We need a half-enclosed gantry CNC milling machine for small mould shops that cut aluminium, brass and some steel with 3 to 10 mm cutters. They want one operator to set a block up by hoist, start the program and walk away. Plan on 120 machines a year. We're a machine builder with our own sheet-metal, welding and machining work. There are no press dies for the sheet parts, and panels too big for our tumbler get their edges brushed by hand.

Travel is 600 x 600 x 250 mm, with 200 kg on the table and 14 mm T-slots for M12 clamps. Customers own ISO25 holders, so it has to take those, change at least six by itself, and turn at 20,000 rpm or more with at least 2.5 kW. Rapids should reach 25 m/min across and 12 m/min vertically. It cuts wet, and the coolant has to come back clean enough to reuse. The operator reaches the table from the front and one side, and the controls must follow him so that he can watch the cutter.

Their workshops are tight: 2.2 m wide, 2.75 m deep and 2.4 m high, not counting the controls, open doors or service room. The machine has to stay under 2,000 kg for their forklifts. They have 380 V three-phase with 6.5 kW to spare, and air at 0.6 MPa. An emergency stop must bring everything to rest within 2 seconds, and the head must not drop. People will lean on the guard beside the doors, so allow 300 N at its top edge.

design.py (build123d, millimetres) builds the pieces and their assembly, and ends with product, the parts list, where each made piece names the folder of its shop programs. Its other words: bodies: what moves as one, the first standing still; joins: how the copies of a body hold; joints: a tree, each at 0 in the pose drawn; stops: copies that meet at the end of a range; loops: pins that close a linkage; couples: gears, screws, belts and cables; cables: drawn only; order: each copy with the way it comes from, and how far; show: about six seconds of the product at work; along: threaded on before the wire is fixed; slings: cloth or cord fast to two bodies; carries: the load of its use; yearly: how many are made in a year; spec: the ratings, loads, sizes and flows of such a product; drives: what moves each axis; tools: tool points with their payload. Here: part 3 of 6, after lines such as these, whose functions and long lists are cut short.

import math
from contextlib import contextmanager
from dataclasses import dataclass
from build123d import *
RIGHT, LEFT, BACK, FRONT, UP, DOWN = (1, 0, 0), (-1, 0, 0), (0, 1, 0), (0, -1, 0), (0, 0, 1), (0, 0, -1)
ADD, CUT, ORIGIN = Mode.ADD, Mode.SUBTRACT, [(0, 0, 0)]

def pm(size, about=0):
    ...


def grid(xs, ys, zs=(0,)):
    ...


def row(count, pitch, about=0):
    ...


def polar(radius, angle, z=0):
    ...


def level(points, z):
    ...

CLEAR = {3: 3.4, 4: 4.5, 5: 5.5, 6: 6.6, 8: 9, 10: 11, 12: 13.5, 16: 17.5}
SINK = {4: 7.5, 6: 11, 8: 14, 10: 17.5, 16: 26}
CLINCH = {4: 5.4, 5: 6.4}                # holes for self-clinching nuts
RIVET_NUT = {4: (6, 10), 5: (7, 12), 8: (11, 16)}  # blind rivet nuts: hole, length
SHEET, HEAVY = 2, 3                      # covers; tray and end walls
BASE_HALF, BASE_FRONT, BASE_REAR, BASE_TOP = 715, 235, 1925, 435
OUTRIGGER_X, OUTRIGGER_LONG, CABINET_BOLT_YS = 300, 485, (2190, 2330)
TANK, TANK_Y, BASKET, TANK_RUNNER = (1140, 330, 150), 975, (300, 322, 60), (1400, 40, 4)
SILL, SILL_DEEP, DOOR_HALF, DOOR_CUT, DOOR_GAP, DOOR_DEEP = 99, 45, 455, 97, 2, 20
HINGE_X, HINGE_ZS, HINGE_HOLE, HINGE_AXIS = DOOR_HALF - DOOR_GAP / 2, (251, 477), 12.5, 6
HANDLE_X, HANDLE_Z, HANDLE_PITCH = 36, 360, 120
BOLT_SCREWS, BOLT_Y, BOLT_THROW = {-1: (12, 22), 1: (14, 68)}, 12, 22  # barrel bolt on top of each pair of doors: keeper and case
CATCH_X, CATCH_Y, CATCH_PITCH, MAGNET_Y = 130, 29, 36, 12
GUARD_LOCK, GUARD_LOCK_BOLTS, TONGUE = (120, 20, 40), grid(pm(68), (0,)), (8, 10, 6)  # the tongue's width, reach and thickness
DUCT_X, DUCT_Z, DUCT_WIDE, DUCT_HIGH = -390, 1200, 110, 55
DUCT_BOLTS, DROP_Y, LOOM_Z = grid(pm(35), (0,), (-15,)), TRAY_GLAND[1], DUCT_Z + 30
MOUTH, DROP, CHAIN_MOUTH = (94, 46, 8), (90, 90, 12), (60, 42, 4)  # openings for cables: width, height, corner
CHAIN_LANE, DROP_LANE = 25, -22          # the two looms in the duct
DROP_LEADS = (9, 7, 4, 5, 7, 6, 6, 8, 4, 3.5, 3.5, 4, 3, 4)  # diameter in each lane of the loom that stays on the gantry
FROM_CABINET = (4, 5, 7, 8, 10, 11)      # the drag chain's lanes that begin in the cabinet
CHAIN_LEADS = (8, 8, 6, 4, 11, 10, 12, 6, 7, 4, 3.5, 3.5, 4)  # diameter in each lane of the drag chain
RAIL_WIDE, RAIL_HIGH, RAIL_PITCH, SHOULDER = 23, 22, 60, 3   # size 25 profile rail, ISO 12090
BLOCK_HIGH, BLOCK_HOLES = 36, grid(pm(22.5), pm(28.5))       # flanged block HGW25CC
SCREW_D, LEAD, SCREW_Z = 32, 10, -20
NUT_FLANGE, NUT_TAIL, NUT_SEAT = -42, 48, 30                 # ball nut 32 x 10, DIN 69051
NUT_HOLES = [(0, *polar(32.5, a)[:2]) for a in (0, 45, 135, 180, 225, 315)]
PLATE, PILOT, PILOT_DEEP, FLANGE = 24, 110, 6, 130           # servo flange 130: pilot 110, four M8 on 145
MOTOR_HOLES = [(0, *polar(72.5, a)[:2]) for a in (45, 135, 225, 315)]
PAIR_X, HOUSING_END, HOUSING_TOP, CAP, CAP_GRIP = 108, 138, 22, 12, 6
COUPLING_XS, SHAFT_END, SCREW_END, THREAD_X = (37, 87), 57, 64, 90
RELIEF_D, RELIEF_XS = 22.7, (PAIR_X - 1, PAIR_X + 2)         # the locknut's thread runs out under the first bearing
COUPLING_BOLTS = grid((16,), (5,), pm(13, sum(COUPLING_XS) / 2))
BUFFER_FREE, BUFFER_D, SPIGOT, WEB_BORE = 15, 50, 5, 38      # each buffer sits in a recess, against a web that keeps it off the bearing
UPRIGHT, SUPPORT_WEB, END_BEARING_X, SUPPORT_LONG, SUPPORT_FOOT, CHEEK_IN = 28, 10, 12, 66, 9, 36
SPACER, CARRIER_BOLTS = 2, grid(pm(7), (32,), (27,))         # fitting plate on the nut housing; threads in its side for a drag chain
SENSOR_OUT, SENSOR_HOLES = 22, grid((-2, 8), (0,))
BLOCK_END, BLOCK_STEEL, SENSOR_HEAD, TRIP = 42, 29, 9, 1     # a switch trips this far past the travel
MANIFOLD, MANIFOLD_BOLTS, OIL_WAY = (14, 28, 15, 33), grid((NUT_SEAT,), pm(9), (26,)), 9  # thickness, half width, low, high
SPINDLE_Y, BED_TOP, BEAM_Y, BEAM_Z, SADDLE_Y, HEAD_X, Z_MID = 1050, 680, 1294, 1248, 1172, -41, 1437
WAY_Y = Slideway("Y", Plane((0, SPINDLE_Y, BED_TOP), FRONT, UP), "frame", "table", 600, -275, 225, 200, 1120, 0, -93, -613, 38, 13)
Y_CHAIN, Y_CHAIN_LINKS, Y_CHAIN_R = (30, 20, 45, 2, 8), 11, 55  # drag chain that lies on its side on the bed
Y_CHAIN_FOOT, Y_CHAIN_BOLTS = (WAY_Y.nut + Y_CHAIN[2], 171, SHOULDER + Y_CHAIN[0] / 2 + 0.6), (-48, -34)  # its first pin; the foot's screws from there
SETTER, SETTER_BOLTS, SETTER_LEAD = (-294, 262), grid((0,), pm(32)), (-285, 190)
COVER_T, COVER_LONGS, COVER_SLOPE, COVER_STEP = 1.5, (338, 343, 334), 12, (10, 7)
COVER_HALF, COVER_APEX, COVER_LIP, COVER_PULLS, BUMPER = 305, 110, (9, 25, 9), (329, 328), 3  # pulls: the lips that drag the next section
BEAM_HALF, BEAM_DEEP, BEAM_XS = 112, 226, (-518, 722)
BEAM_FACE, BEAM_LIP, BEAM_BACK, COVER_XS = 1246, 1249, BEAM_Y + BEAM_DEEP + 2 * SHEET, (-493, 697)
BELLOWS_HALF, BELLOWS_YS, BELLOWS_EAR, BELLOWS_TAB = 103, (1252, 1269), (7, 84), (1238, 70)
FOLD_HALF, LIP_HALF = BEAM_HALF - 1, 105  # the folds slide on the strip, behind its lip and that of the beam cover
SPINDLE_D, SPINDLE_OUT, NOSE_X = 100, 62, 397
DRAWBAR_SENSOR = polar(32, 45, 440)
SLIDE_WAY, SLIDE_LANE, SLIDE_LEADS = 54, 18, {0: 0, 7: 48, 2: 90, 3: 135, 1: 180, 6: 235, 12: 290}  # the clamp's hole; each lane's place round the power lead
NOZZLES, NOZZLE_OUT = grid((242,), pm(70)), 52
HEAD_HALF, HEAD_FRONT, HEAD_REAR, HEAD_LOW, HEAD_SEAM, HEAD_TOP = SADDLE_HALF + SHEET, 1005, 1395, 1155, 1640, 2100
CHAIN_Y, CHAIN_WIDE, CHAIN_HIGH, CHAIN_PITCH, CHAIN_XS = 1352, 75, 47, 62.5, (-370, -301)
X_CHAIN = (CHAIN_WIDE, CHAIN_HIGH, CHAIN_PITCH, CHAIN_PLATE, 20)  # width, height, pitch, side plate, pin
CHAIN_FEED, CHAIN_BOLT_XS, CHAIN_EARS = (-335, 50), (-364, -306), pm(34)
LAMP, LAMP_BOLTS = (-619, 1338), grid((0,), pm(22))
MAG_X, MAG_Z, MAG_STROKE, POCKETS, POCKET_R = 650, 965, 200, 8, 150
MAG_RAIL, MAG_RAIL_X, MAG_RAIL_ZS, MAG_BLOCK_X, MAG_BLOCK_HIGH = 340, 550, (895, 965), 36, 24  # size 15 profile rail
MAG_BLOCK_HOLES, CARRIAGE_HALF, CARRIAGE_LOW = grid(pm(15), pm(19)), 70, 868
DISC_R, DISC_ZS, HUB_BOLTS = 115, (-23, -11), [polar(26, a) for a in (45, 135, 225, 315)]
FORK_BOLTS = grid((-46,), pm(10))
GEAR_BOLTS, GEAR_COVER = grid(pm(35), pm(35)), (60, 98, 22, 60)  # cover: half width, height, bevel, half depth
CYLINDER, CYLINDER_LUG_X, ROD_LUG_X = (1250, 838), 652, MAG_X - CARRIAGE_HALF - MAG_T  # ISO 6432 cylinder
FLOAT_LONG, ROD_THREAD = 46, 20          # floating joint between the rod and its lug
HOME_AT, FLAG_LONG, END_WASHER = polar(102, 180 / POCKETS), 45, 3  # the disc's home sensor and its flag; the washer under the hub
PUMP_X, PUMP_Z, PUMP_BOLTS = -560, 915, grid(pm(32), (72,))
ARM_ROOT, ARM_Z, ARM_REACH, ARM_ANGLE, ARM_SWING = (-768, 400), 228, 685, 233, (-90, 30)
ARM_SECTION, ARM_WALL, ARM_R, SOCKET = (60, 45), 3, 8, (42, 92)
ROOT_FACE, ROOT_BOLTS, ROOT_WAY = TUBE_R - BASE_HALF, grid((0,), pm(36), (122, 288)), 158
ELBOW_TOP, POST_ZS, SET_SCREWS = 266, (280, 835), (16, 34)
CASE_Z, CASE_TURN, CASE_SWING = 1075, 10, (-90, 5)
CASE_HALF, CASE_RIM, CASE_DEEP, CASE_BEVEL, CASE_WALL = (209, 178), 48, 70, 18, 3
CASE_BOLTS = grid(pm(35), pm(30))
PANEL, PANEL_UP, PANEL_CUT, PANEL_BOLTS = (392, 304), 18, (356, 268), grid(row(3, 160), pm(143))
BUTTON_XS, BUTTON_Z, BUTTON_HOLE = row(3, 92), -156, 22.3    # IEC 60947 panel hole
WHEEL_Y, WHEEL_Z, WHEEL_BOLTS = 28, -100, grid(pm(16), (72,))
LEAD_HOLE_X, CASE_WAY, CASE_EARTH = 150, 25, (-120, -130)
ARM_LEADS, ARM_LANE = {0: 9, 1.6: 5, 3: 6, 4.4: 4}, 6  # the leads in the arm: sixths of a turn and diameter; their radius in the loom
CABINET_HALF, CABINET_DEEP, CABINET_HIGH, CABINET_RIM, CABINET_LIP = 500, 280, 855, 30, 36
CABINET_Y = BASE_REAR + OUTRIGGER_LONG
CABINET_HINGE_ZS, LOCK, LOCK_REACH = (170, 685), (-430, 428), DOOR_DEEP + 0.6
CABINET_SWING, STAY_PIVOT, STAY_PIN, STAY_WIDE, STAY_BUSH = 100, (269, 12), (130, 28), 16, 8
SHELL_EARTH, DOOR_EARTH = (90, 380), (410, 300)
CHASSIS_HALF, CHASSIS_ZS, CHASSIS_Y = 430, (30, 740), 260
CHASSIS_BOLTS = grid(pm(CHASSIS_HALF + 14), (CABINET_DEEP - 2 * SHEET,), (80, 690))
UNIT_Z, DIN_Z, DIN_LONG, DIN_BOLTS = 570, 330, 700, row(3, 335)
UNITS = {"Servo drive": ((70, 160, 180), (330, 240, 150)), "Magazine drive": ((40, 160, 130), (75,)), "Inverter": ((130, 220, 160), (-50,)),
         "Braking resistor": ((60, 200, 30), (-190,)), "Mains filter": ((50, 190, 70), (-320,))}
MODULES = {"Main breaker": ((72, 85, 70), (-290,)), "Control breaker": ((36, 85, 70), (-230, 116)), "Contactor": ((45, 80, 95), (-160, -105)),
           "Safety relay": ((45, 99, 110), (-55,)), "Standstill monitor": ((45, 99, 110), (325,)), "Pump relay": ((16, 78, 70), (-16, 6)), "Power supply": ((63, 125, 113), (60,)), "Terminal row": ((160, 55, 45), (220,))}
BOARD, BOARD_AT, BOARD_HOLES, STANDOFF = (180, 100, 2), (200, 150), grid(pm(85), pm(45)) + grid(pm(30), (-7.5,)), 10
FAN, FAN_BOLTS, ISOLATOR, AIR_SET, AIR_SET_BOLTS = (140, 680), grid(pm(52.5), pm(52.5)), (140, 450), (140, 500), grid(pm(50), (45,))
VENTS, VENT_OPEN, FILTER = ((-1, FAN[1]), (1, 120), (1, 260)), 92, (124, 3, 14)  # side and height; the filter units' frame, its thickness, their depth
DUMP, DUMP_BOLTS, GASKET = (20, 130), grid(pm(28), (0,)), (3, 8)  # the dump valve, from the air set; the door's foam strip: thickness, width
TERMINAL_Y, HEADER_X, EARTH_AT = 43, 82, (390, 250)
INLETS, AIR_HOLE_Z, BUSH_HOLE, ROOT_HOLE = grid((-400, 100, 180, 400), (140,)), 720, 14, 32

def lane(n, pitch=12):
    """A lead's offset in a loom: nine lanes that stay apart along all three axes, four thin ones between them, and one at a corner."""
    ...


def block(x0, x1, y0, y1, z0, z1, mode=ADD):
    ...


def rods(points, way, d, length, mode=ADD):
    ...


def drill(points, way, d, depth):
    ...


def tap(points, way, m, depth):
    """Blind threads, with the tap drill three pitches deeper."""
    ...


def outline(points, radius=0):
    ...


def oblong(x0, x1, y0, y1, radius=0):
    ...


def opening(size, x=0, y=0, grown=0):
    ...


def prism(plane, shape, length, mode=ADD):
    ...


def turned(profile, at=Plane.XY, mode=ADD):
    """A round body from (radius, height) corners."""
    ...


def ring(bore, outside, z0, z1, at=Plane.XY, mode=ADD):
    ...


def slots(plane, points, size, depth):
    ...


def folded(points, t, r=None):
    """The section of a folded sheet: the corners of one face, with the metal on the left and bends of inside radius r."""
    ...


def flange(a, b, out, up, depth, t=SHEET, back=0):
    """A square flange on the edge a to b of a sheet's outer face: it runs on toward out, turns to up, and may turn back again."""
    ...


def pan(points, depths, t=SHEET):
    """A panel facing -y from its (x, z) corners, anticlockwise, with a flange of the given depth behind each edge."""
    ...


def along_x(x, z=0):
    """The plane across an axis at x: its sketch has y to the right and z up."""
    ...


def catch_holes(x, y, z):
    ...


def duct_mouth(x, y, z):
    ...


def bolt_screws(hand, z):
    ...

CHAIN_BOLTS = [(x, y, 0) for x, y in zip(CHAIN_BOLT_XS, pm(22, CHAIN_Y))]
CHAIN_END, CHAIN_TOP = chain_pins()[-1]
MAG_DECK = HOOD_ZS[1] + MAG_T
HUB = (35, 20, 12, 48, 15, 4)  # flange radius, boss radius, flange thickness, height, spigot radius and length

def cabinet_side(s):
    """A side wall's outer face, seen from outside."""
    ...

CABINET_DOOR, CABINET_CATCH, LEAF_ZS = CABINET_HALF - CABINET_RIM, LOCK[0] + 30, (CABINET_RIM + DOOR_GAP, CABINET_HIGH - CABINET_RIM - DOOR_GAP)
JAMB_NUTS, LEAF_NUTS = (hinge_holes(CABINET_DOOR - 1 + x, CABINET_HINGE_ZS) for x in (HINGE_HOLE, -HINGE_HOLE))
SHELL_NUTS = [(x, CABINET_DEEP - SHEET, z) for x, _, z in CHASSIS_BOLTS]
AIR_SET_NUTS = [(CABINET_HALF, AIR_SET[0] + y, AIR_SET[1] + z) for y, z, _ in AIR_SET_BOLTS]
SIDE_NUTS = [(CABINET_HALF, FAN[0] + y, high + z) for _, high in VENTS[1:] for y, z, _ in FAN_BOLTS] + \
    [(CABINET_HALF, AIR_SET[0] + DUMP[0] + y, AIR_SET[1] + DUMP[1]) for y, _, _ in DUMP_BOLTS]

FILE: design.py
def make_cabinet_shell():
    side = [(CABINET_DOOR, DOOR_DEEP), (CABINET_DOOR, 0), (CABINET_HALF, 0), (CABINET_HALF, CABINET_DEEP)]
    with BuildPart() as shell:
        prism(Plane.XY.offset(SHEET), folded(side + [(-x, y) for x, y in side[::-1]], SHEET), CABINET_HIGH - 2 * SHEET)
        duct_mouth(-DUCT_X, CABINET_DEEP - SHEET, LOOM_Z - BASE_TOP)
        drill(JAMB_NUTS, BACK, CLINCH[5], SHEET)
        drill(SHELL_NUTS, BACK, CLINCH[5], SHEET)
        for s, z in VENTS:
            prism(cabinet_side(s), oblong(*pm(VENT_OPEN / 2, s * FAN[0]), *pm(VENT_OPEN / 2, z), 4), -SHEET, CUT)
        drill([(-CABINET_HALF, FAN[0] + y, FAN[1] + z) for y, z, _ in FAN_BOLTS], RIGHT, CLEAR[4], SHEET)
        drill(SIDE_NUTS, LEFT, CLINCH[4], SHEET)
        drill([(-CABINET_HALF, *ISOLATOR)], RIGHT, BUTTON_HOLE, SHEET)
        drill(AIR_SET_NUTS, LEFT, CLINCH[5], SHEET)
        drill([(CABINET_HALF, AIR_SET[0], AIR_HOLE_Z)], LEFT, BUSH_HOLE, SHEET)
        drill([(CABINET_HALF, *SHELL_EARTH)], LEFT, CLEAR[6], SHEET)
    return shell.part


def cabinet_lid():
    block(*pm(CABINET_HALF), 2 * SHEET, CABINET_DEEP, 0, SHEET)
    flange((1 - CABINET_DOOR, 2 * SHEET, 0), (CABINET_DOOR - 1, 2 * SHEET, 0), FRONT, UP, CABINET_RIM, back=CABINET_LIP)


def make_cabinet_roof():
    with BuildPart() as lid:
        cabinet_lid()
        drill([(-STAY_PIN[0], STAY_PIN[1], CABINET_RIM)], DOWN, 6, SHEET)  # for a flush stud
    return lid.part


def make_cabinet_floor():
    with BuildPart() as lid:
        cabinet_lid()
        drill([(x, CABINET_Y - y, 0) for x in pm(OUTRIGGER_X) for y in CABINET_BOLT_YS], UP, CLEAR[8], SHEET)
        drill(INLETS[:1], UP, 25.3, SHEET)
        drill(INLETS[1:], UP, 40.3, SHEET)
        drill(catch_holes(CABINET_CATCH, CATCH_Y, CABINET_RIM), DOWN, CLINCH[4], SHEET)
    return lid.part


def make_cabinet_door():
    half, (z0, z1) = CABINET_DOOR - DOOR_GAP, LEAF_ZS
    with BuildPart() as leaf:
        pan([(-half, z0), (half, z0), (half, z1), (-half, z1)], [DOOR_DEEP] * 4)
        drill(LEAF_NUTS, BACK, CLINCH[5], SHEET)
        drill([(LOCK[0], 0, LOCK[1])], BACK, BUTTON_HOLE, SHEET)
        drill([(DOOR_EARTH[0], 0, DOOR_EARTH[1])], BACK, CLEAR[6], SHEET)
        drill(catch_holes(CABINET_CATCH, MAGNET_Y, z0), UP, 4, SHEET)  # for flush studs
        drill([(*STAY_PIVOT, z1)], DOWN, 6, SHEET)
    return leaf.part


def stay_span(angle):
    """From the stay's pivot on the door to its pin on the roof."""
    hinge = Vector(CABINET_DOOR - 1, -HINGE_AXIS)
    return Vector(STAY_PIN) - hinge - (Vector(STAY_PIVOT) - hinge).rotate(Axis.Z, angle)


def make_door_stay():
    near, far, slot = stay_span(0).length - 3, stay_span(CABINET_SWING).length - 0.2, STAY_BUSH + 0.4
    with BuildPart() as stay:  # the slot's end stops the door
        prism(Plane.XY, oblong(-STAY_WIDE / 2, far + STAY_WIDE, *pm(STAY_WIDE / 2), STAY_WIDE / 2 - 1), HEAVY)
        drill([(0, 0, 0)], UP, slot, HEAVY)
        slots(Plane.XY, [((near + far) / 2, 0)], (far - near + slot, slot), HEAVY)
    return stay.part


def unit_bolts(name):
    (_, high, _), xs = UNITS[name]
    return grid(xs, pm(high / 2 + 8, UNIT_Z))


CHASSIS_NUTS = [(x, CHASSIS_Y, z) for name in UNITS for x, z, _ in unit_bolts(name)] + grid(DIN_BOLTS, (CHASSIS_Y,), (DIN_Z,))


def make_chassis_plate():
    foot = CABINET_DEEP - 2 * SHEET
    side = [(CHASSIS_HALF + 26, foot), (CHASSIS_HALF, foot), (CHASSIS_HALF, CHASSIS_Y)]
    with BuildPart() as plate:
        prism(Plane.XY.offset(CHASSIS_ZS[0]), folded([(-x, y) for x, y in side] + side[::-1], SHEET), CHASSIS_ZS[1] - CHASSIS_ZS[0])
        drill(CHASSIS_BOLTS, BACK, CLEAR[5], SHEET)
        drill(CHASSIS_NUTS, BACK, CLINCH[5], SHEET)
        drill([(BOARD_AT[0] + x, CHASSIS_Y, BOARD_AT[1] + z) for x, z, _ in BOARD_HOLES], BACK, 4.2, SHEET)  # for self-clinching standoffs
        drill([(EARTH_AT[0], CHASSIS_Y, EARTH_AT[1])], BACK, CLEAR[6], SHEET)
    return plate.part


def make_io_board():
    with BuildPart() as board:
        block(*pm(BOARD[0] / 2), *pm(BOARD[1] / 2), 0, BOARD[2])
        drill(BOARD_HOLES, UP, 3.2, BOARD[2])
    return board.part


# ======== Standard parts
def socket(flats, top, deep):
    with BuildSketch() as hexagon:
        RegularPolygon(flats / 2, 6, major_radius=False)
    prism(Plane.XY.offset(top), hexagon.sketch, -deep, CUT)


def shank(m, long, top=0):
    tip = min(0.12 * m, 0.6)
    return [(0, -long), (m / 2 - tip, -long), (m / 2, tip - long), (m / 2, top)]


def make_cap_screw(m, long):
    head, key = {3: (5.5, 2.5), 4: (7, 3), 5: (8.5, 4), 6: (10, 5), 8: (13, 6), 10: (16, 8), 16: (24, 14)}[m]
    with BuildPart() as screw:  # ISO 4762
        turned(shank(m, long) + [(head / 2, 0), (head / 2, 0.9 * m), (head / 2 - 0.09 * m, m), (0, m)])
        socket(key, m, 0.55 * m)
    return screw.part


def make_button_screw(m, long):
    head, high, key = {3: (5.7, 1.65, 2), 4: (7.6, 2.2, 2.5), 5: (9.5, 2.75, 3), 6: (10.5, 3.3, 4)}[m]
    with BuildPart() as screw:  # ISO 7380
        turned(shank(m, long) + [(head / 2, 0), (head / 2, 0.15 * high), (0.42 * head, 0.55 * high), (0.63 * key, high), (0, high)])
        socket(key, high, 0.6 * high)
    return screw.part


def make_countersunk_screw(m, long):
    with BuildPart() as screw:  # ISO 10642
        turned(shank(m, long, -0.62 * m) + [(1.12 * m, 0), (0, 0)])
        socket({3: 2, 5: 3}[m], 0, 0.4 * m)
    return screw.part


def make_set_screw(m, long):
    with BuildPart() as screw:  # ISO 4026
        turned(shank(m, long) + [(0, 0)])
        socket(m / 2, 0, 0.39 * long)
    return screw.part


def hexagon(flats, z0, z1):
    with BuildSketch() as shape:
        RegularPolygon(flats / 2, 6, major_radius=False)
    prism(Plane.XY.offset(z0), shape.sketch, z1 - z0)


def make_levelling_screw():
    with BuildPart() as screw:  # ISO 4017 M20 x 70
        turned(shank(20, 70) + [(0, 0)])
        hexagon(30, 0, 12.5)
    return screw.part


def make_nut(m, flats, high):
    with BuildPart() as nut:
        hexagon(flats, 0, high)
        drill([(0, 0, 0)], UP, m, high)
    return nut.part


def make_lock_nut(m, flats, body, high):
    with BuildPart() as nut:  # ISO 10511
        hexagon(flats, 0, body)
        turned([(0, body), (0.47 * flats, body), (0.4 * flats, high), (0, high)])
        drill([(0, 0, 0)], UP, m, high)
    return nut.part


def make_stud(m, long):
    with BuildPart() as stud:  # self-clinching; its head lies flush in the sheet
        turned([(r, -z) for r, z in shank(m, long)] + [(0, 0)])
    return stud.part


def make_clinch_nut(m, body):
    with BuildPart() as nut:
        ring(m, CLINCH[m], -0.9, 0)
        ring(m, body, 0, 2)
    return nut.part


def make_rivet_nut(m):
    hole, long = RIVET_NUT[m]
    with BuildPart() as nut:  # without its flush lip and the bulge that the setting tool raises behind the wall
        ring(m, hole, -long, 0)
        drill([(0, 0, 0)], DOWN, m + 0.3, long / 2)
    return nut.part


def make_dowel(long, d=10):
    with BuildPart() as pin:  # ISO 2338
        turned([(0, 0), (0.4 * d, 0), (d / 2, 0.1 * d), (d / 2, long - 0.1 * d), (0.4 * d, long), (0, long)])
    return pin.part


def make_ring(bore, outside, high):
    with BuildPart() as part:
        ring(bore, outside, 0, high)
    return part.part


def make_inner_ring(bore, shoulder, race, wide):
    with BuildPart() as part:  # with its balls
        ring(bore, shoulder, 0, wide)
        ring(bore, race, *pm(wide / 4, wide / 2))
    return part.part


def make_outer_ring(shoulder, race, outside, wide):
    with BuildPart() as part:  # with its seals
        ring(shoulder + 0.1, outside, 0, wide)
        ring(shoulder, race + 0.1, *pm(wide / 4 + 0.03, wide / 2), mode=CUT)
        for z in (0, wide - 0.3):
            drill([(0, 0, z)], UP, race + 2, 0.3)
    return part.part


# ======== Guides, screws and drives
def rail_section(wide, high, gap=0):
    half, waist, top = wide / 2 + gap, 0.33 * wide + gap, high + gap
    side = [(half, 0), (half, 0.24 * high + gap), (waist, 0.4 * high + gap / 2), (waist, 0.58 * high - gap / 2), (half, 0.74 * high - gap), (half, top - 2), (half - 2, top)]
    return outline(side + [(-y, z) for y, z in side[::-1]])


def make_rail(long, wide=RAIL_WIDE, high=RAIL_HIGH, m=6, grip=13):
    with BuildPart() as rail:  # without the caps over its screws
        prism(along_x(-long / 2), rail_section(wide, high), long)
        holes = grid(row(round(long / RAIL_PITCH), RAIL_PITCH), (0,))
        drill(holes, UP, CLEAR[m], high)
        drill(level(holes, grip), UP, SINK[m], high)
    return rail.part


def make_guide_block():
    with BuildPart() as carriage:
        block(*pm(BLOCK_END), *pm(23.5), 5.5, BLOCK_HIGH - 1)   # end caps with wipers
        block(*pm(BLOCK_STEEL), *pm(24), 5.5, BLOCK_HIGH)
        block(*pm(BLOCK_STEEL), *pm(35), BLOCK_HIGH - 14, BLOCK_HIGH)
        prism(along_x(-50), rail_section(RAIL_WIDE, RAIL_HIGH, 0.04), 100, CUT)
        drill(level(BLOCK_HOLES, BLOCK_HIGH), DOWN, 8, 14)
    return carriage.part


def make_small_block():
    with BuildPart() as carriage:
        block(*pm(30.5), *pm(16), 4.3, MAG_BLOCK_HIGH - 1)
        block(*pm(20), *pm(23.5), MAG_BLOCK_HIGH - 9, MAG_BLOCK_HIGH)
        prism(along_x(-50), rail_section(15, 15, 0.04), 100, CUT)
        drill(level(MAG_BLOCK_HOLES, MAG_BLOCK_HIGH), DOWN, 5, 9)
    return carriage.part


def make_ball_screw(way):
    seat, (start, end) = way.support + END_BEARING_X - way.motor, RELIEF_XS
    with BuildPart() as screw:  # along z from the motor's face; its ends come turned and ground; without its ball track
        turned([(0, SCREW_END), (9.5, SCREW_END), (10, SCREW_END + 0.5), (10, THREAD_X), (12.5, THREAD_X),
                (12.5, start), (RELIEF_D / 2, start), (RELIEF_D / 2, end), (12.5, end), (12.5, HOUSING_END), (SCREW_D / 2, HOUSING_END),
                (SCREW_D / 2, seat), (12.5, seat), (12.5, seat + 15), (11.95, seat + 15), (11.95, seat + 16.3), (12.5, seat + 16.3), (12.5, seat + 19), (12, seat + 19.5), (0, seat + 19.5)])
    return screw.part


def make_ball_nut():
    with BuildPart() as nut:
        rods([(NUT_FLANGE, 0, 0)], RIGHT, 80, -NUT_SEAT - NUT_FLANGE)
        block(-50, 50, -50, 50, *pm(31), Mode.INTERSECT)
        rods([(-NUT_SEAT, 0, 0)], RIGHT, 49.97, NUT_SEAT + NUT_TAIL)
        drill([(NUT_FLANGE, 0, 0)], RIGHT, SCREW_D + 0.06, NUT_TAIL - NUT_FLANGE)
        drill([(NUT_FLANGE, y, z) for _, y, z in NUT_HOLES], RIGHT, CLEAR[8], -NUT_SEAT - NUT_FLANGE)
    return nut.part

def make_locknut():
    with BuildPart() as nut:
        turned([(12.5, 0), (20, 0), (20, 14), (17.5, 16), (12.5, 16)])
        for a, b in ((25, 2.5), (2.5, 25)):
            with Locations(*[(x * (a > b) * 20, x * (a < b) * 20, 5) for x in (-1, 1)]):
                Box(5, 5, 10, mode=CUT)
    return nut.part


def make_circlip():
    with BuildPart() as clip:
        ring(23.9, 30, 0, 1.2)
        block(0, 20, *pm(2), 0, 2, CUT)
    return clip.part


def make_coupling():
    x0, x1 = COUPLING_XS
    with BuildPart() as coupling:
        turned([(11, x0), (22, x0), (22, x0 + 19), (19, x0 + 19), (19, x1 - 19), (22, x1 - 19), (22, x1), (10, x1), (10, SHAFT_END + 3), (11, SHAFT_END + 3)])
        for z in (x0 + 21, x1 - 23):
            ring(30, 43, z, z + 2)  # disc packs
        for z0, z1 in ((x0, x0 + 19), (x1 - 19, x1)):
            block(0, 25, *pm(0.75), z0, z1, CUT)
        drill(COUPLING_BOLTS, BACK, 9, 20)
        drill(COUPLING_BOLTS, FRONT, CLEAR[5], COUPLING_BOLTS[0][1])
        drill(COUPLING_BOLTS, FRONT, 5, 25)
    return coupling.part


def make_buffer(free):
    r = BUFFER_D / 2
    with BuildPart() as buffer:
        turned([(18, -SPIGOT), (r - 0.5, -SPIGOT), (r + 0.3, 1 - SPIGOT), (r + 0.3, 0), (r, 0), (r, free), (18, free)])
    return buffer.part


def make_oil_manifold():
    thick, half, low, high = MANIFOLD
    with BuildPart() as manifold:
        block(NUT_SEAT, NUT_SEAT + thick, *pm(half), low, high)
        drill(MANIFOLD_BOLTS, RIGHT, CLEAR[4], thick)
    return manifold.part


def make_bumper():
    half = (COVER_LIP[1] - COVER_LIP[0]) / 2
    with BuildPart() as bumper:  # it is stretched over a lip
        block(*pm(3), *pm(COVER_T / 2 + BUMPER), *pm(half + 1))
        block(*pm(3), *pm(COVER_T / 2 - 0.1), *pm(half - 0.1), CUT)
    return bumper.part


def make_hole_plug(hole):
    with BuildPart() as plug:
        turned([(0, 0), (hole / 2 + 0.3, 0), (hole / 2 + 0.3, -5), (hole / 2 - 0.5, -6), (0, -6)])
    return plug.part


SERVO_LONG, BRAKE_LONG = 137, 178


def make_servo(long):
    with BuildPart() as case:  # its shaft points to +z
        prism(Plane.XY, oblong(*pm(FLANGE / 2 - 0.5), *pm(FLANGE / 2 - 0.5), 8), -12)
        side = [(64, -25), (64, 25), (42, 42), (25, 64)]
        prism(Plane.XY.offset(-12), outline([(c * x - s * y, s * x + c * y) for c, s in ((1, 0), (0, 1), (-1, 0), (0, -1)) for x, y in side[1:]]), 48 - long)
        rods([(0, 0, 36 - long)], DOWN, 92, 36)  # encoder
        rods([(0, 0, 0)], UP, PILOT - 0.04, PILOT_DEEP - 1)
        drill([(y, z, 0) for _, y, z in MOTOR_HOLES], DOWN, CLEAR[8], 12)
        drill([(0, 0, PILOT_DEEP)], DOWN, 25.06, 90)
        drill([(0, 0, -20)], DOWN, 61, 50)  # stator bore
        rods([(0, -60, 60 - long)], FRONT, 30, 16)   # power and brake plug
        rods([(0, -42, 18 - long)], FRONT, 22, 24)   # encoder plug
    return case.part


def make_servo_rotor():
    with BuildPart() as shaft:
        turned([(0, -83), (12.5, -83), (12.5, PILOT_DEEP), (11, PILOT_DEEP), (11, SHAFT_END - 0.5), (10.5, SHAFT_END), (0, SHAFT_END)])
        rods([(0, 0, -21)], DOWN, 60, 48)  # magnets
    return shaft.part


def make_limit_switch():
    with BuildPart() as switch:
        block(-SENSOR_HEAD - 3, 14, *pm(6), 0, 5)
        for x, y, _ in SENSOR_HOLES:
            turned([(0, 0), (1.7, 0), (1.7, 3.14), (3.56, 5), (0, 5)], Plane((x, y, 0)), CUT)
    return switch.part


# ======== Spindle and tools: z = 0 is the taper's gauge line
def make_spindle():
    with BuildPart() as case:
        r = SPINDLE_D / 2
        turned([(22.55, 3), (34, 3), (36, 5), (36, 88), (r - 0.01, 114), (r - 0.01, 355), (45, 355), (45, 440), (0, 440), (0, 341), (20.05, 341), (20.05, 26), (22.55, 26)])
        rods([(0, 0, 440)], UP, 28, 18)                                        # power plug
        rods([polar(32, a, 440) for a in (0, 90, 180, 270)], UP, 14, 14)       # water in and out, release air, purge air
        drill([DRAWBAR_SENSOR], DOWN, 12, 14)
    return case.part


def make_drawbar_sensor():
    with BuildPart() as sensor:
        rods([(0, 0, -12)], UP, 12, 32)
        hexagon(17, 0, 4)
    return sensor.part


def make_spindle_shaft():
    with BuildPart() as shaft:  # ISO25 taper, 7:24
        turned([(12.7, 0), (22.5, 0), (22.5, 25.9), (20, 25.9), (20, 340.9), (0, 340.9), (0, 70), (4, 70), (4, 56), (7.45, 56), (7.45, 36)])
    return shaft.part


def make_gripper():
    with BuildPart() as fingers:  # screwed into the drawbar; it closes behind the pull stud's head
        turned([(0, 66), (4, 66), (4, 56), (7.4, 56), (7.4, 42), (5.4, 42), (4.9, 44), (5.5, 45), (5.5, 52), (0, 52)])
        for a, b in ((8, 0.5), (0.5, 8)):
            block(*pm(a), *pm(b), 42, 52, CUT)
    return fingers.part


def make_tool_holder():
    with BuildPart() as holder:
        turned([(0, 50), (4.5, 50), (5.5, 48), (5.5, 45), (4, 43), (4, 36), (7.45, 36), (12.7, 0), (12.7, -2), (19, -2), (19, -3.9), (17.3, -4.9), (15.5, -4.9),
                (15.5, -11.1), (17.3, -11.1), (19, -12.1), (19, -14), (12, -14), (12, -22), (17, -22), (17, -38), (14, -40), (3, -40), (3, -70), (0, -70)])
    return holder.part


def make_tool_fork():
    with BuildPart() as fork:
        prism(Plane.XY, outline([(-58, -17), (-36, -17), (-16, -22), (11, -20), (11, 20), (-16, 22), (-36, 17), (-58, 17)], 2), 6)
        drill([(0, 0, 0)], UP, 31, 6)
        prism(Plane.XY, outline([(0, -15.1), (6, -15.1), (12, -17.5), (12, 17.5), (6, 15.1), (0, 15.1)]), 6, CUT)
        block(-32, 0, *pm(3), 0, 6, CUT)
        drill(FORK_BOLTS, UP, CLEAR[5], 6)
    return fork.part


def make_gear_motor():
    with BuildPart() as case:
        prism(Plane.XY, oblong(*pm(45), *pm(45), 6), 66)
        rods([(0, 0, 66)], UP, 64, 22)
        rods([(0, 0, 0)], DOWN, 43.8, 4)
        drill([(0, 0, -4)], UP, 22.06, 45)
        drill(GEAR_BOLTS, UP, 6, 14)
    return case.part


GEAR_SHAFT_END = DISC_ZS[1] - HUB[5] + 1 - MAG_DECK


def make_gear_shaft():
    with BuildPart() as shaft:
        shoulder = DISC_ZS[1] + HUB[3] - MAG_DECK
        turned([(0, GEAR_SHAFT_END), (9.5, GEAR_SHAFT_END), (9.99, GEAR_SHAFT_END + 0.5), (9.99, shoulder), (11, shoulder), (11, 40.9), (0, 40.9)])
        block(0, 12.5, *pm(2.98), GEAR_SHAFT_END + 4, shoulder - 4)  # key
        tap([(0, 0, GEAR_SHAFT_END)], UP, 6, 19)
    return shaft.part


def make_cylinder():
    with BuildPart() as barrel:  # along z; its nose points to -z
        turned([(5.04, -22), (11, -22), (11, 0), (16, 0), (16, 22), (13.5, 22), (13.5, 238), (16, 238), (16, 262), (0, 262), (0, 231), (12.5, 231), (12.5, 16), (5.04, 16)])
        rods([(0, -14, 11), (0, -14, 250)], FRONT, 11, 14)
    return barrel.part


ROD_SHOULDER = ROD_LUG_X + FLOAT_LONG - CYLINDER_LUG_X


def make_piston_rod():
    shoulder, tip = ROD_SHOULDER, ROD_SHOULDER - ROD_THREAD
    with BuildPart() as rod:
        turned([(0, tip), (5, tip), (5, shoulder), (8, shoulder), (8, shoulder + 5), (5, shoulder + 5), (5, 16 + MAG_STROKE), (12.46, 16 + MAG_STROKE), (12.46, 231), (0, 231)])
    return rod.part


def make_floating_joint():
    with BuildPart() as joint:  # one piece with the ball that floats inside
        turned(shank(10, ROD_THREAD) + [(8, 0), (8, 5), (12, 5), (12, 24), (0, 24)])
        hexagon(17, 24, FLOAT_LONG)
        drill([(0, 0, FLOAT_LONG)], DOWN, 10, ROD_THREAD + 2)
    return joint.part


SENSOR_REACH = MAG_DECK - DISC_ZS[0] - FLAG_LONG - 2


def make_home_sensor():
    with BuildPart() as sensor:
        rods([(0, 0, -SENSOR_REACH)], UP, 12, SENSOR_REACH + 16)
        hexagon(17, 0, 4)
    return sensor.part


def make_lugged(wide, high, deep, bolts, m=5):
    """A cased unit on a back plate with screw lugs."""
    xs, ys = [p[0] for p in bolts], [p[1] for p in bolts]
    with BuildPart() as unit:
        prism(Plane.XY, oblong(*pm(wide / 2), *pm(high / 2), 3), deep)
        block(min(*xs, 8 - wide / 2) - 8, max(*xs, wide / 2 - 8) + 8, min(*ys, 8 - high / 2) - 8, max(*ys, high / 2 - 8) + 8, 0, 3)
        drill(bolts, UP, CLEAR[m], 3)
    return unit.part


def make_drive(name):
    (wide, high, deep), _ = UNITS[name]
    with BuildPart() as unit:
        add(make_lugged(wide, high, deep - 12, grid((0,), pm(high / 2 + 8))))
        block(4 - wide / 2, -2, 10 - high / 2, 10, deep - 12, deep)      # power terminals
        block(2, wide / 2 - 4, 10 - high / 2, -25, deep - 12, deep - 2)  # encoder plug
        block(2, wide / 2 - 4, -15, 30, deep - 12, deep - 2)             # control plug
        block(6 - wide / 2, wide / 2 - 6, high / 2 - 30, high / 2 - 12, deep - 13, deep, CUT)
    return unit.part


def make_oil_pump():
    with BuildPart() as pump:
        add(make_lugged(90, 120, 30, PUMP_BOLTS))
        block(*pm(45), 10, 60, 30, 95)
        prism(Plane((0, 10, 50), RIGHT, FRONT), oblong(*pm(44), *pm(42), 14), 110)  # oil tank
    return pump.part


def make_coolant_tank():
    wide, deep, high = TANK
    with BuildPart() as tank:
        block(*pm(wide / 2), *pm(deep / 2), 0, high + 10)
        block(*pm(wide / 2), *pm(deep / 2 - 2), high, high + 10, CUT)        # the baskets slide between these lips
        block(*pm(wide / 2 - 2), *pm(deep / 2 - 17), high - 2, high, CUT)
        block(*pm(wide / 2 - 2), *pm(deep / 2 - 2), 2, high - 2, CUT)
        for x in pm(150):
            block(*pm(1, x), *pm(deep / 2), 0, high - 60)                    # weirs: fines settle outside the pump's chamber
        block(*pm(80), *pm(deep / 2), high - 2, high)
        rods([(0, -80, 12)], UP, 90, high - 12)                              # immersion pump
        block(*pm(70), -125, -35, high, high + 55)                           # its motor and outlet, and the level switch's terminal
    return tank.part


def make_chip_basket():
    wide, deep, high = BASKET
    with BuildPart() as basket:  # its floor is perforated 1.5
        block(*pm(wide / 2), *pm(deep / 2), 0, high)
        block(*pm(wide / 2 - 1), *pm(deep / 2 - 1), 1, high, CUT)
        slots(Plane.XY, [(0, y) for y in row(14, 20)], (wide - 40, 1.5), 1)
        block(wide / 2, wide / 2 + 25, *pm(50), high - 2, high)              # grip
    return basket.part


def make_air_set():
    with BuildPart() as unit:
        add(make_lugged(84, 80, 20, AIR_SET_BOLTS))
        block(*pm(42), -10, 30, 20, 60)
        rods(grid(pm(21), (-10,), (40,)), FRONT, 36, 80)  # filter and mist separator bowls
        rods([(-21, 30, 40)], BACK, 28, 36)               # regulator knob
    return unit.part


def make_tool_setter():
    with BuildPart() as setter:
        prism(Plane.XY, oblong(*pm(22), *pm(40), 8), 8)
        turned([(0, 8), (20, 8), (20, 42), (14, 46), (14, 54), (10, 54), (10, 60), (0, 60)])
        drill(SETTER_BOLTS, UP, CLEAR[5], 8)
    return setter.part


def make_coolant_valve():
    with BuildPart() as valve:
        rods([(0, 0, 0)], DOWN, 10, 12)
        hexagon(17, 0, NOZZLE_OUT - 10)
        block(*pm(10), *pm(10), NOZZLE_OUT - 10, NOZZLE_OUT + 10)
        block(*pm(3), *pm(12), NOZZLE_OUT + 10, NOZZLE_OUT + 16)  # cock
    return valve.part


def make_nozzle():
    with BuildPart() as hose:  # hangs from z = 0 and leans to +x
        here = Vector(0, 0, 0)
        for lean in (0, 12, 22, 22, 16, 8, 2):
            way = Vector(math.sin(math.radians(lean)), 0, -math.cos(math.radians(lean)))
            turned([(0, -2 * bool(lean)), (4.5, -2 * bool(lean)), (4.5, 3), (7.5, 10), (7.5, 13), (6, 15), (0, 15)], Plane(here, z_dir=way))
            here += way * 14
        turned([(0, -2), (5, -2), (2.5, 16), (0, 16)], Plane(here, z_dir=DOWN))
    return hose.part


# ======== Bellows, chain, lamp
def make_bellows(long, folds, hand):
    """From the saddle's side at x = 0 to the end cover; z = 0 is the beam's middle."""
    (y0, y1), half, (inset, ear) = BELLOWS_YS, FOLD_HALF, BELLOWS_EAR
    crests = [(hand * (1 + (long - 4) * k / (2 * folds)), (y0, y1 - 1)[k % 2]) for k in range(2 * folds + 1)]
    with BuildPart() as bellows:
        prism(Plane.XY.offset(-half), outline(crests + [(x, y + 1) for x, y in crests[::-1]]), 2 * half)
        block(0, hand * 2, BELLOWS_TAB[0] - 7, y1, *pm(BELLOWS_HALF))  # the frame on the saddle passes between the lips
        block(hand * (long - 3.5), hand * (long - 0.5), BEAM_FACE + 6, y1, *pm(half))
        block(hand * (long - 12), hand * (long - 0.5), BEAM_FACE, BEAM_FACE + 2.5, *pm(BEAM_HALF))  # the end frame's front strip
        for z in pm(ear):
            block(hand * (long - 3), hand * (long + inset + 7), BEAM_FACE + SHEET, BEAM_FACE + 9, *pm(11, z))
        drill(grid((0,), (BELLOWS_TAB[0],), pm(BELLOWS_TAB[1])), (hand, 0, 0), CLEAR[4], 2)
        drill(grid((hand * (long + inset),), (BEAM_FACE,), pm(ear)), BACK, 4, 9)
    return bellows.part


def chain_plates(outer, x0, x1, pivots, size=X_CHAIN):
    """Side plates along x that end round at their pivots: the inner ones have pins, the outer ones holes."""
    wide, high, _, plate, pin = size
    r, y0 = high / 2, wide / 2 - plate - (plate + 0.3) * (not outer)
    for s in (-1, 1):
        block(x0, x1, s * y0, s * (y0 + plate), -r, r)
        rods(grid(pivots, (s * y0,)), (0, s, 0), 2 * r, plate)
        rods(grid(pivots, (s * y0,)), (0, s, 0), pin + 0.2 * outer, wide / 2 + 0.5 - y0, CUT if outer else ADD)
    return y0


def cross_bars(x, half, size):
    _, high, _, plate, _ = size
    for s in (-1, 1):
        block(*pm(7, x), *pm(half), s * (high / 2 - round(plate)), s * high / 2)


def make_chain_link(outer, size=X_CHAIN):
    pitch = size[2]
    with BuildPart() as link:
        cross_bars(pitch / 2, chain_plates(outer, 0, pitch, (0, pitch), size), size)
    return link.part


def y_chain_turns(place):
    """Each link's heading with the table so far from mid-travel: out along the bed, round a half circle, and back to the nut."""
    pitch, arc = Y_CHAIN[2], math.pi * Y_CHAIN_R
    bend = (Y_CHAIN_LINKS * pitch - arc + place) / 2

    def along(s):
        angle = min(max(s - bend, 0), arc) / Y_CHAIN_R
        return Vector(min(s, bend) + Y_CHAIN_R * math.sin(angle) - max(s - bend - arc, 0), Y_CHAIN_R * (1 - math.cos(angle)))

    chords = [along(pitch * (k + 1)) - along(pitch * k) for k in range(Y_CHAIN_LINKS)]
    return [math.degrees(math.atan2(abs(chord.Y), chord.X)) for chord in chords]


def y_chain_pins():
    pins = [Vector(Y_CHAIN_FOOT)]
    for angle in y_chain_turns(WAY_Y.pose):
        pins.append(pins[-1] + Vector(polar(Y_CHAIN[2], -angle)))
    return pins


def make_y_chain_foot():
    floor = SHOULDER - Y_CHAIN_FOOT[2]
    with BuildPart() as foot:
        half = chain_plates(False, -26, 0, (0,), Y_CHAIN)
        cross_bars(-19, half, Y_CHAIN)
        block(Y_CHAIN_BOLTS[0] - 7, -12, floor, -half, *pm(Y_CHAIN[1] / 2))
        drill(grid(Y_CHAIN_BOLTS, (floor,)), BACK, CLEAR[4], 6)
    return foot.part


def make_y_chain_head():
    pin, nut = y_chain_pins()[-1], WAY_Y.nut + WAY_Y.pose
    bolts = [(pin.X - nut - x, z - pin.Z, y - pin.Y) for x, y, z in CARRIER_BOLTS]
    _, up, face = bolts[0]
    with BuildPart() as bracket:
        half = chain_plates(False, 0, 26, (0,), Y_CHAIN)
        cross_bars(19, half, Y_CHAIN)
        block(16, bolts[0][0] + 7, *pm(5, up), face, face + 16)  # ear, on the nut housing's side
        block(16, 26, up - 5, half, face, 1 - Y_CHAIN[1] / 2)
        drill(bolts, UP, CLEAR[4], 16)
    return bracket.part


def make_chain_foot():
    (start, pin), floor = CHAIN_XS, -CHAIN_HIGH / 2
    with BuildPart() as foot:
        half = chain_plates(False, start, pin, (pin,))
        block(start, pin, *pm(half), floor, floor + 3)
        drill([(CHAIN_FEED[0], 0, floor)], UP, CHAIN_FEED[1], 3)
        drill([(x, y - CHAIN_Y, floor) for x, y, _ in CHAIN_BOLTS], UP, CLEAR[5], 3)
    return foot.part


def make_chain_head():
    pin = CHAIN_END - HEAD_X - HEAD_HALF
    with BuildPart() as bracket:
        chain_plates(True, 0, pin, (pin,))
        block(0, 3, *pm(CHAIN_WIDE / 2), *pm(CHAIN_EARS[1] + 8))
        block(0, 3, *pm(CHAIN_MOUTH[0] / 2), *pm(CHAIN_MOUTH[1] / 2), CUT)
        drill(grid((0,), (0,), CHAIN_EARS), RIGHT, CLEAR[5], 3)
    return bracket.part


LAMP_NECK = [(0, 0, 50), (2, -4, 110), (18, -38, 205), (58, -105, 289), (120, -172, 346), (192, -214, 370)]
LAMP_AIM = (0.95, -0.26, 0.15)


def make_lamp_base():
    with BuildPart() as base:
        turned([(3, 0), (28, 0), (28, 5), (17, 5), (17, 30), (11, 44), (7.05, 44), (7.05, 38), (9, 38), (9, 30), (3, 30)])
        drill(LAMP_BOLTS, UP, CLEAR[4], 5)
    return base.part


def make_lamp():
    with BuildPart() as lamp:
        with BuildLine() as neck:
            Spline(*LAMP_NECK, tangents=(UP, LAMP_AIM))
        sweep(Plane(LAMP_NECK[0]) * Face(Wire.make_circle(6.5)), neck.wire())
        turned([(0, 30), (8.95, 30), (8.95, 37.95), (7, 37.95), (7, 56), (0, 56)])
        turned([(0, -6), (10, -6), (22, 12), (30, 40), (33, 66), (33, 86), (29, 86), (29, 80), (0, 80)], Plane(LAMP_NECK[-1], z_dir=LAMP_AIM))
    return lamp.part


# ======== Door fittings: they lie on y = 0 and stand out to -y
def hinge_leaf(s):
    prism(Plane.XZ, oblong(*sorted((s * 0.5, s * 20)), -20, 20, 2), 5)
    for z in pm(HINGE_HOLE):
        turned([(0, 0), (2.7, 0), (2.7, 1.9), (5.8, 5), (0, 5)], Plane((s * HINGE_HOLE, 0, z), z_dir=FRONT), CUT)


def make_hinge():
    with BuildPart() as leaf:
        hinge_leaf(-1)
        drill([(0, -HINGE_AXIS, -8)], UP, 10.4, 16)
        for z in (-20, 8):
            rods([(0, -HINGE_AXIS, z)], UP, 10, 12)
        rods([(0, -HINGE_AXIS, -10)], UP, 5, 20)
    return leaf.part


def make_hinge_leaf():
    with BuildPart() as leaf:
        hinge_leaf(1)
        for z in (-20, 7.9):
            drill([(0, -HINGE_AXIS, z)], UP, 10.6, 12.1)
        rods([(0, -HINGE_AXIS, -7.9)], UP, 10, 15.8)
        drill([(0, -HINGE_AXIS, -8)], UP, 5.1, 16)
    return leaf.part


def make_door_handle():
    half = HANDLE_PITCH / 2
    with BuildPart() as handle:
        side = [(0, half - 8), (0, half + 8), (-24, half + 8), (-40, half - 10)]
        inside = [(-28, half - 17), (-20, half - 8)]
        prism(along_x(-10), outline(side + [(y, -z) for y, z in side[::-1]] + [(y, -z) for y, z in inside[::-1]] + inside), 20)
        fillet([e for e in handle.edges() if abs(e.center().X) > 9.9 and e.center().Y < -1], 4)
        drill(grid((0,), (0,), pm(half)), FRONT, 6, 13)
    return handle.part


def bolt_guides(hand, loops):
    """A base on the door's top edge at z = 0, with loops for the bolt."""
    x0, x1 = hand * loops[0][0], hand * loops[-1][1]
    block(x0, x1, *pm(8, BOLT_Y), 0, 5)
    for a, b in loops:
        rods([(hand * a, BOLT_Y, 8.5)], (hand, 0, 0), 10, b - a)
    drill([(x0, BOLT_Y, 8.5)], (hand, 0, 0), 6.2, abs(x1 - x0))
    drill(bolt_screws(hand, 0), UP, 4, 5)


def make_bolt_case():
    with BuildPart() as case:
        bolt_guides(1, ((6, 20), (26 + BOLT_THROW, 76)))
    return case.part


def make_bolt_keeper():
    with BuildPart() as keeper:
        bolt_guides(-1, ((6, 28),))
    return keeper.part


def make_door_bolt():
    knob = 23 + BOLT_THROW
    with BuildPart() as bolt:
        rods([(7, BOLT_Y, 8.5)], RIGHT, 6, 68)
        turned([(0, 0), (3, 0), (3, 7), (4.5, 8.5), (4.5, 10.5), (3, 12), (0, 12)], Plane((knob, BOLT_Y, 8.5)))
    return bolt.part


def make_door_switch():
    with BuildPart() as switch:
        block(*pm(25), DOOR_DEEP - CATCH_Y, 9, 0, 14)
        drill(grid(pm(CATCH_PITCH / 2), (0,)), UP, CLEAR[4], 14)
    return switch.part


def make_door_magnet():
    with BuildPart() as magnet:
        block(*pm(25), *pm(DOOR_DEEP - MAGNET_Y), 0, 10)
        drill(catch_holes(0, 0, 0), UP, CLEAR[4], 10)
    return magnet.part


def make_guard_tongue():
    (wide, long, thick), face = TONGUE, DOOR_DEEP - MAGNET_Y
    with BuildPart() as tongue:
        add(make_door_magnet())
        block(*pm(wide / 2), face - 1, face + long, 3, 3 + thick)
    return tongue.part


def make_guard_lock():
    with BuildPart() as lock:  # without the catch inside
        add(make_lugged(*GUARD_LOCK, GUARD_LOCK_BOLTS, 4))
        block(*pm(7), -GUARD_LOCK[1], 1, 4, 16, CUT)  # for the tongue
    return lock.part


# ======== Controls: z = 0 is the panel's face
SCREEN = (-161, -3, -8, 113)
KEYS = [((16, 15), grid(row(7, 19.5, 98), row(6, 18.8, 66))), ((15, 18), grid((14,), (120, 86, 62, 38, 14))), ((15, 16), grid(row(3, 18.5, 60), row(4, 19.5, -90)))]
SOFT_KEYS = [((21, 17), grid(row(4, 25, 79), row(2, 21, -20))), ((20, 15), grid(row(7, 23.3, -82), (-25,))), ((16, 16), grid((-137, -115, -92, -56, -33, -10), (-61,)))]
DIALS, PANEL_STOP, USB, BEZEL = grid((-115, -34), (-104,)), (141, -91), (-169, -110), 8


def keys(groups, z, mode=ADD):
    for (wide, high), points in groups:
        with Locations(*level(points, (BEZEL + 2 + z) / 2)):
            Box(wide, high, BEZEL + 2 - z, mode=mode)


def make_keypad():
    with BuildPart() as pad:
        block(4, 170, -132, 132, 3, 4)
        keys(KEYS, 4)
        drill([(*PANEL_STOP, 0)], UP, 30, BEZEL)
    return pad.part


def make_soft_keys():
    with BuildPart() as pad:
        block(-165, 130, -72, 2, 4.5, 5.5)
        block(20, 130, -72, -45, 4, 6, CUT)
        keys(SOFT_KEYS, 5.5)
    return pad.part


def make_screen():
    with BuildPart() as screen:
        block(*SCREEN, 5.8, BEZEL - 1)
    return screen.part


def make_controller():
    with BuildPart() as panel:
        prism(Plane.XY, oblong(*pm(PANEL[0] / 2), *pm(PANEL[1] / 2), 4), BEZEL)
        block(*pm(PANEL_CUT[0] / 2 - 3), *pm(PANEL_CUT[1] / 2 - 3), -60, 0)
        block(*[side + gap for side, gap in zip(SCREEN, pm(1.2) * 2)], 5.8, BEZEL, CUT)
        block(*pm(PANEL[0] / 2), -46.5, -45.5, BEZEL - 0.5, BEZEL, CUT)  # seam above the machine keys
        block(25.5, 26.5, -46, PANEL[1] / 2 - 11, BEZEL - 0.5, BEZEL, CUT)  # seam between screen and keypad
        border = [oblong(*pm(PANEL[0] / 2 - inset), *pm(PANEL[1] / 2 - inset), 4) for inset in (10, 11.5)]
        prism(Plane.XY.offset(BEZEL), border[0] - border[1], -0.5, CUT)
        add(make_keypad(), mode=CUT)
        add(make_soft_keys(), mode=CUT)
        for x, y, _ in DIALS:
            turned([(0, BEZEL), (16, BEZEL), (14, BEZEL + 8), (0, BEZEL + 8)], Plane((x, y, 0)))
            block(*pm(3, x), *pm(14, y), BEZEL + 8, BEZEL + 18)
            with Locations((x, y, BEZEL)), PolarLocations(21, 9, -30, 240, endpoint=True):
                Box(4, 0.8, 0.8, mode=CUT)  # ticks
        rods([(*USB, BEZEL)], UP, 24, 10)
        drill([(*PANEL_STOP, BEZEL)], DOWN, BUTTON_HOLE, BEZEL)
        block(*pm(20, PANEL_STOP[0]), *pm(20, PANEL_STOP[1]), -60, 0, CUT)  # room for its contact block
        drill(PANEL_BOLTS, UP, 4, 7)
    return panel.part


def control_stem():
    turned([(0, -24), (11, -24), (11, 0), (14.5, 0), (14.5, 7), (0, 7)])


def make_stop_button():
    with BuildPart() as button:
        turned([(0, -21), (11, -21), (11, 0), (14.5, 0), (14.5, 12), (19, 14), (19, 24), (15, 28), (0, 29)])
    return button.part


def make_key_switch():
    with BuildPart() as switch:
        control_stem()
        block(*pm(2.5), *pm(11), 7, 24)
    return switch.part


def make_push_button():
    with BuildPart() as button:
        control_stem()
        rods([(0, 0, 7)], UP, 21, 3)
    return button.part


def make_contact_block(wide, high, deep):
    with BuildPart() as contacts:  # one piece with the ring nut that screws on to the stem behind the panel
        block(*pm(wide / 2), *pm(high / 2), -deep, 0)
        drill([(0, 0, 0)], DOWN, 22, 26)
    return contacts.part


def make_isolator():
    with BuildPart() as knob:
        control_stem()
        turned([(0, 5), (30, 5), (30, 12), (0, 12)])
        block(*pm(6), *pm(28), 12, 34)
    return knob.part


def make_lock():
    with BuildPart() as barrel:
        turned([(6.05, -19), (11, -19), (11, 0), (14, 0), (12.5, 4), (6.05, 4)])
    return barrel.part


def make_lock_core():
    with BuildPart() as core:
        turned([(0, -LOCK_REACH), (7.5, -LOCK_REACH), (7.5, -19.05), (6, -19.05), (6, 4.05), (8, 4.05), (8, 6), (0, 6)])
        block(*pm(3.5), *pm(3.5), 6, 12)                              # for the key
        block(*pm(4), *pm(4), -LOCK_REACH - 2.8, -LOCK_REACH)
        drill([(0, 0, -LOCK_REACH - 2.8)], UP, 5, 10)
    return core.part


def make_lock_cam():
    with BuildPart() as cam:
        prism(Plane.XY, oblong(-50, 9, *pm(9), 4), 3)
        block(*pm(4.05), *pm(4.05), 0, 3, CUT)
    return cam.part


def make_handwheel():
    with BuildPart() as unit:
        add(make_lugged(66, 128, 26, WHEEL_BOLTS, 4))
        turned([(0, 26), (29, 26), (29, 32), (25, 40), (0, 40)], Plane((0, -26, 0)))
        rods(grid(pm(17), (38,), (26,)), UP, 18, 12)
        rods([(0, -64, 15)], FRONT, 12, 0.5)
    return unit.part


# ======== Support arm fittings, with stops inside
def arm_socket(plane, wide, high, screws):
    """A socket along the plane's normal for a tube of that section."""
    prism(plane.offset(20 - SOCKET[0]), oblong(*pm(wide / 2 + 6), *pm(high / 2 + 6), ARM_R + 4), SOCKET[1] - 20)
    prism(plane, oblong(*pm(wide / 2 + 0.1), *pm(high / 2 + 0.1), ARM_R), SOCKET[1], CUT)
    for long in screws:
        drill([(plane * Pos(-wide / 2 - 6, 0, long)).position], plane.x_dir, 6, 7)


def swivel(z, swing, moving, fixed_above=False):
    """The joint between a fitting's halves: a headed hollow spigot, and a peg in an arc that ends its swing."""
    gap = 0 if moving else 0.05
    turned([(0, z - 14 - gap), (23 + gap, z - 14 - gap), (23 + gap, z - 9 + gap), (20 + gap, z - 9 + gap), (20 + gap, z + 1), (0, z + 1)], mode=ADD if moving else CUT)
    if moving:
        revolve(Plane((0, 0, 0), polar(1, -5), polar(1, -95)) * oblong(26, 31, z - 5, z + 1), Axis.Z, 10)
    else:
        revolve(Plane((0, 0, 0), polar(1, swing[0] - 5), polar(1, swing[0] - 95)) * oblong(25.8, 31.2, z - 5.2, z + 1), Axis.Z, swing[1] - swing[0] + 10, mode=CUT)


ROOT_SPLIT = ARM_Z - 38


def make_wall_joint():
    reach = ROOT_FACE - ARM_ROOT[0]
    with BuildPart() as joint:
        turned([(0, 132), (32, 132), (37, 137), (37, ROOT_SPLIT), (0, ROOT_SPLIT)])
        block(0, reach, *pm(26), 135, ROOT_SPLIT - 4)
        prism(along_x(reach - 10), oblong(*pm(46), *pm(93, sum(z for _, _, z in ROOT_BOLTS) / 4), 8), 10)
        swivel(ROOT_SPLIT, [a + ARM_ANGLE for a in ARM_SWING], False)
        drill([(0, 0, ROOT_WAY - 16)], UP, 32, 60)
        drill([(0, 0, ROOT_WAY)], RIGHT, 31, reach)
        drill([(reach, y, z) for _, y, z in ROOT_BOLTS], LEFT, CLEAR[8], 10)
    return joint.part


def make_arm_root():
    with BuildPart() as joint:
        turned([(0, ROOT_SPLIT + 0.05), (37, ROOT_SPLIT + 0.05), (37, ARM_Z + 40), (31, ARM_Z + 46), (0, ARM_Z + 46)])
        arm_socket(along_x(SOCKET[0], ARM_Z), *ARM_SECTION[::-1], SET_SCREWS)
        swivel(ROOT_SPLIT, None, True)
        drill([(0, 0, ROOT_SPLIT - 15)], UP, 32, 75)
        drill([(0, 0, ARM_Z)], RIGHT, 36, SOCKET[0])
    return joint.part


def make_arm_elbow():
    with BuildPart() as joint:  # the arm comes in from +x
        turned([(0, ARM_Z - 42), (32, ARM_Z - 42), (37, ARM_Z - 37), (37, ELBOW_TOP), (0, ELBOW_TOP)])
        arm_socket(along_x(SOCKET[0], ARM_Z), *ARM_SECTION[::-1], SET_SCREWS)
        swivel(ELBOW_TOP, [a + CASE_TURN - ARM_ANGLE + 180 for a in CASE_SWING], False)
        drill([(0, 0, ARM_Z - 25)], UP, 32, 75)
        drill([(0, 0, ARM_Z)], RIGHT, 36, SOCKET[0])
    return joint.part


def post_socket(z, way):
    wide, deep = ARM_SECTION
    plane = Plane((0, 0, z), RIGHT, (0, 0, way))
    prism(plane.offset(-8), oblong(*pm(wide / 2 + 7), *pm(deep / 2 + 7), ARM_R + 4), 52)
    prism(plane, oblong(*pm(wide / 2 + 0.1), *pm(deep / 2 + 0.1), ARM_R), 60, CUT)
    drill([(-wide / 2 - 7, 0, z + way * long) for long in SET_SCREWS], RIGHT, 6, 8)


def make_post_foot():
    with BuildPart() as joint:
        rods([(0, 0, ELBOW_TOP + 0.05)], UP, 74, 8)
        post_socket(POST_ZS[0], 1)
        swivel(ELBOW_TOP, None, True)
        drill([(0, 0, ELBOW_TOP - 15)], UP, 32, 40)
    return joint.part


CASE_LOW = CASE_Z - CASE_HALF[1] - CASE_RIM


def make_case_coupling():
    with BuildPart() as joint:
        prism(Plane.XY.offset(CASE_LOW), oblong(*pm(44), *pm(39), 8), -9)
        post_socket(POST_ZS[1], -1)
        drill([(0, 0, POST_ZS[1])], UP, 32, 20)
        drill(level(CASE_BOLTS, CASE_LOW), DOWN, 6, 9)
    return joint.part


# ======== Switchgear
def din_section(gap=0):
    side = [(12.5 - gap, 1 + gap), (12.5 - gap, 7.5 + gap), (17.5 + gap, 7.5 + gap), (17.5 + gap, 6.5 - gap), (13.5 + gap, 6.5 - gap), (13.5 + gap, 0)]
    return side + [(-y, z) for y, z in side[::-1]]


def make_din_rail():
    with BuildPart() as rail:  # EN 60715, 35 x 7.5
        prism(along_x(-DIN_LONG / 2), outline(din_section()), DIN_LONG)
        drill(grid(DIN_BOLTS, (0,)), UP, CLEAR[5], 1)
    return rail.part


def make_module(name):
    (wide, high, deep), _ = MODULES[name]
    with BuildPart() as unit:
        block(*pm(wide / 2), *pm(high / 2), 4, deep - 15)
        block(*pm(wide / 2), *pm(high / 4), deep - 15, deep)
        block(*pm(wide), *pm(17), 0, 7.5, CUT)  # its catches go 0.5 under the rail's lips
        block(*pm(wide), *pm(17.5), 6.5, 7.5, CUT)
        drill(grid(row(max(round(wide / 18), 1), 17), pm(0.38 * high), (deep - 15,)), DOWN, 6, 6)  # terminal screws
    return unit.part


def make_fan():
    with BuildPart() as fan:
        prism(Plane.XY, oblong(*pm(60), *pm(60), 6), 25)
        drill([(0, 0, 0)], UP, 114, 25)
        rods([(0, 0, 1)], UP, 44, 24)
        for angle in range(0, 180, 36):
            with Locations(Pos(0, 0, 13) * Rot(0, 0, angle)):
                Box(116, 3, 14)
        drill(FAN_BOLTS, UP, CLEAR[4], 25)
    return fan.part


def make_filter_unit():
    side, thick, deep = FILTER
    with BuildPart() as louvre:  # without its mat and the seal under its frame
        prism(Plane.XY, oblong(*pm(side / 2), *pm(side / 2), 6), thick)
        block(*pm(VENT_OPEN / 2 + 2), *pm(VENT_OPEN / 2 + 2), 0, deep)
        block(*pm(VENT_OPEN / 2), *pm(VENT_OPEN / 2), 0, deep - 6, CUT)
        for y in row(9, 9.5, -3):  # slats that shed drips outward
            prism(along_x(-VENT_OPEN / 2), outline([(y - 4, deep), (y + 3, deep), (y + 9, deep - 6), (y + 2, deep - 6)]), VENT_OPEN, CUT)
        drill(FAN_BOLTS, UP, CLEAR[4], thick)
    return louvre.part


def make_door_gasket():
    (thick, wide), half, (z0, z1) = GASKET, CABINET_DOOR - DOOR_GAP, LEAF_ZS
    with BuildPart() as strip:  # round the door's rim; the frame squeezes it to the door's gap
        block(*pm(half + thick), DOOR_DEEP - 4 - wide, DOOR_DEEP - 4, z0 - thick, z1 + thick)
        block(*pm(half), 0, DOOR_DEEP, z0, z1, CUT)
    return strip.part


def make_gland(m, bore):
    with BuildPart() as gland:  # without its face seal and the insert that grips each lead
        rods([(0, 0, 0)], DOWN, m, 12)
        hexagon(m + 6, 0, 7)
        turned([(0, 7), (m / 2 + 2, 7), (m / 2 + 2, 26), (m / 2 - 3, 32), (0, 32)])
        drill([(0, 0, -12)], UP, bore, 44)
    return gland.part


def make_bush(hole, bore, long):
    with BuildPart() as bush:
        ring(bore, hole + 0.6, -long, 0)
        ring(bore, hole + 5, 0, 2)
    return bush.part


def make_grommet(size):
    with BuildPart() as grommet:  # without its brushes and its lip behind the sheet
        prism(Plane.XY, opening(size, grown=3), 2)
        prism(Plane.XY, opening(size, grown=0.3), -4)
        prism(Plane.XY.offset(2), opening(size, grown=-1.5), -6, CUT)
    return grommet.part


def make_cable_clamp(size, leads):
    """A split rubber block that grips and seals each lead: (x, y, diameter)."""
    with BuildPart() as clamp:
        prism(Plane.XY, opening(size, grown=3), 12)
        prism(Plane.XY, opening(size, grown=0.3), -SHEET)
        for x, y, d in leads:
            drill([(x, y, -SHEET)], UP, d, 12 + SHEET)
    return clamp.part


def make_beam_clamp():
    return make_cable_clamp(MOUTH, [(CHAIN_LANE + lane(n).X, -lane(n).Z, d) for n, d in enumerate(CHAIN_LEADS)])


def make_head_clamp():
    return make_cable_clamp(CHAIN_MOUTH, [(lane(n).Y, lane(n).Z, d) for n, d in enumerate(CHAIN_LEADS)])


def make_cabinet_clamp():
    leads = [(CHAIN_LANE, n, CHAIN_LEADS[n]) for n in FROM_CABINET] + [(DROP_LANE, n, d) for n, d in enumerate(DROP_LEADS)]
    return make_cable_clamp(MOUTH, [(-x - lane(n).X, lane(n).Z, d) for x, n, d in leads])

def make_case_clamp():
    with BuildPart() as clamp:
        add(make_bush(CASE_WAY, 0, CASE_RIM))
        for n, d in ARM_LEADS.items():
            drill([polar(ARM_LANE, 60 * n, -CASE_RIM)], UP, d, 2 * CASE_RIM)
    return clamp.part


def in_slide_clamp(n, z=0):
    return polar(SLIDE_LANE, SLIDE_LEADS[n], z) if n in SLIDE_LEADS else (0, 0, z)
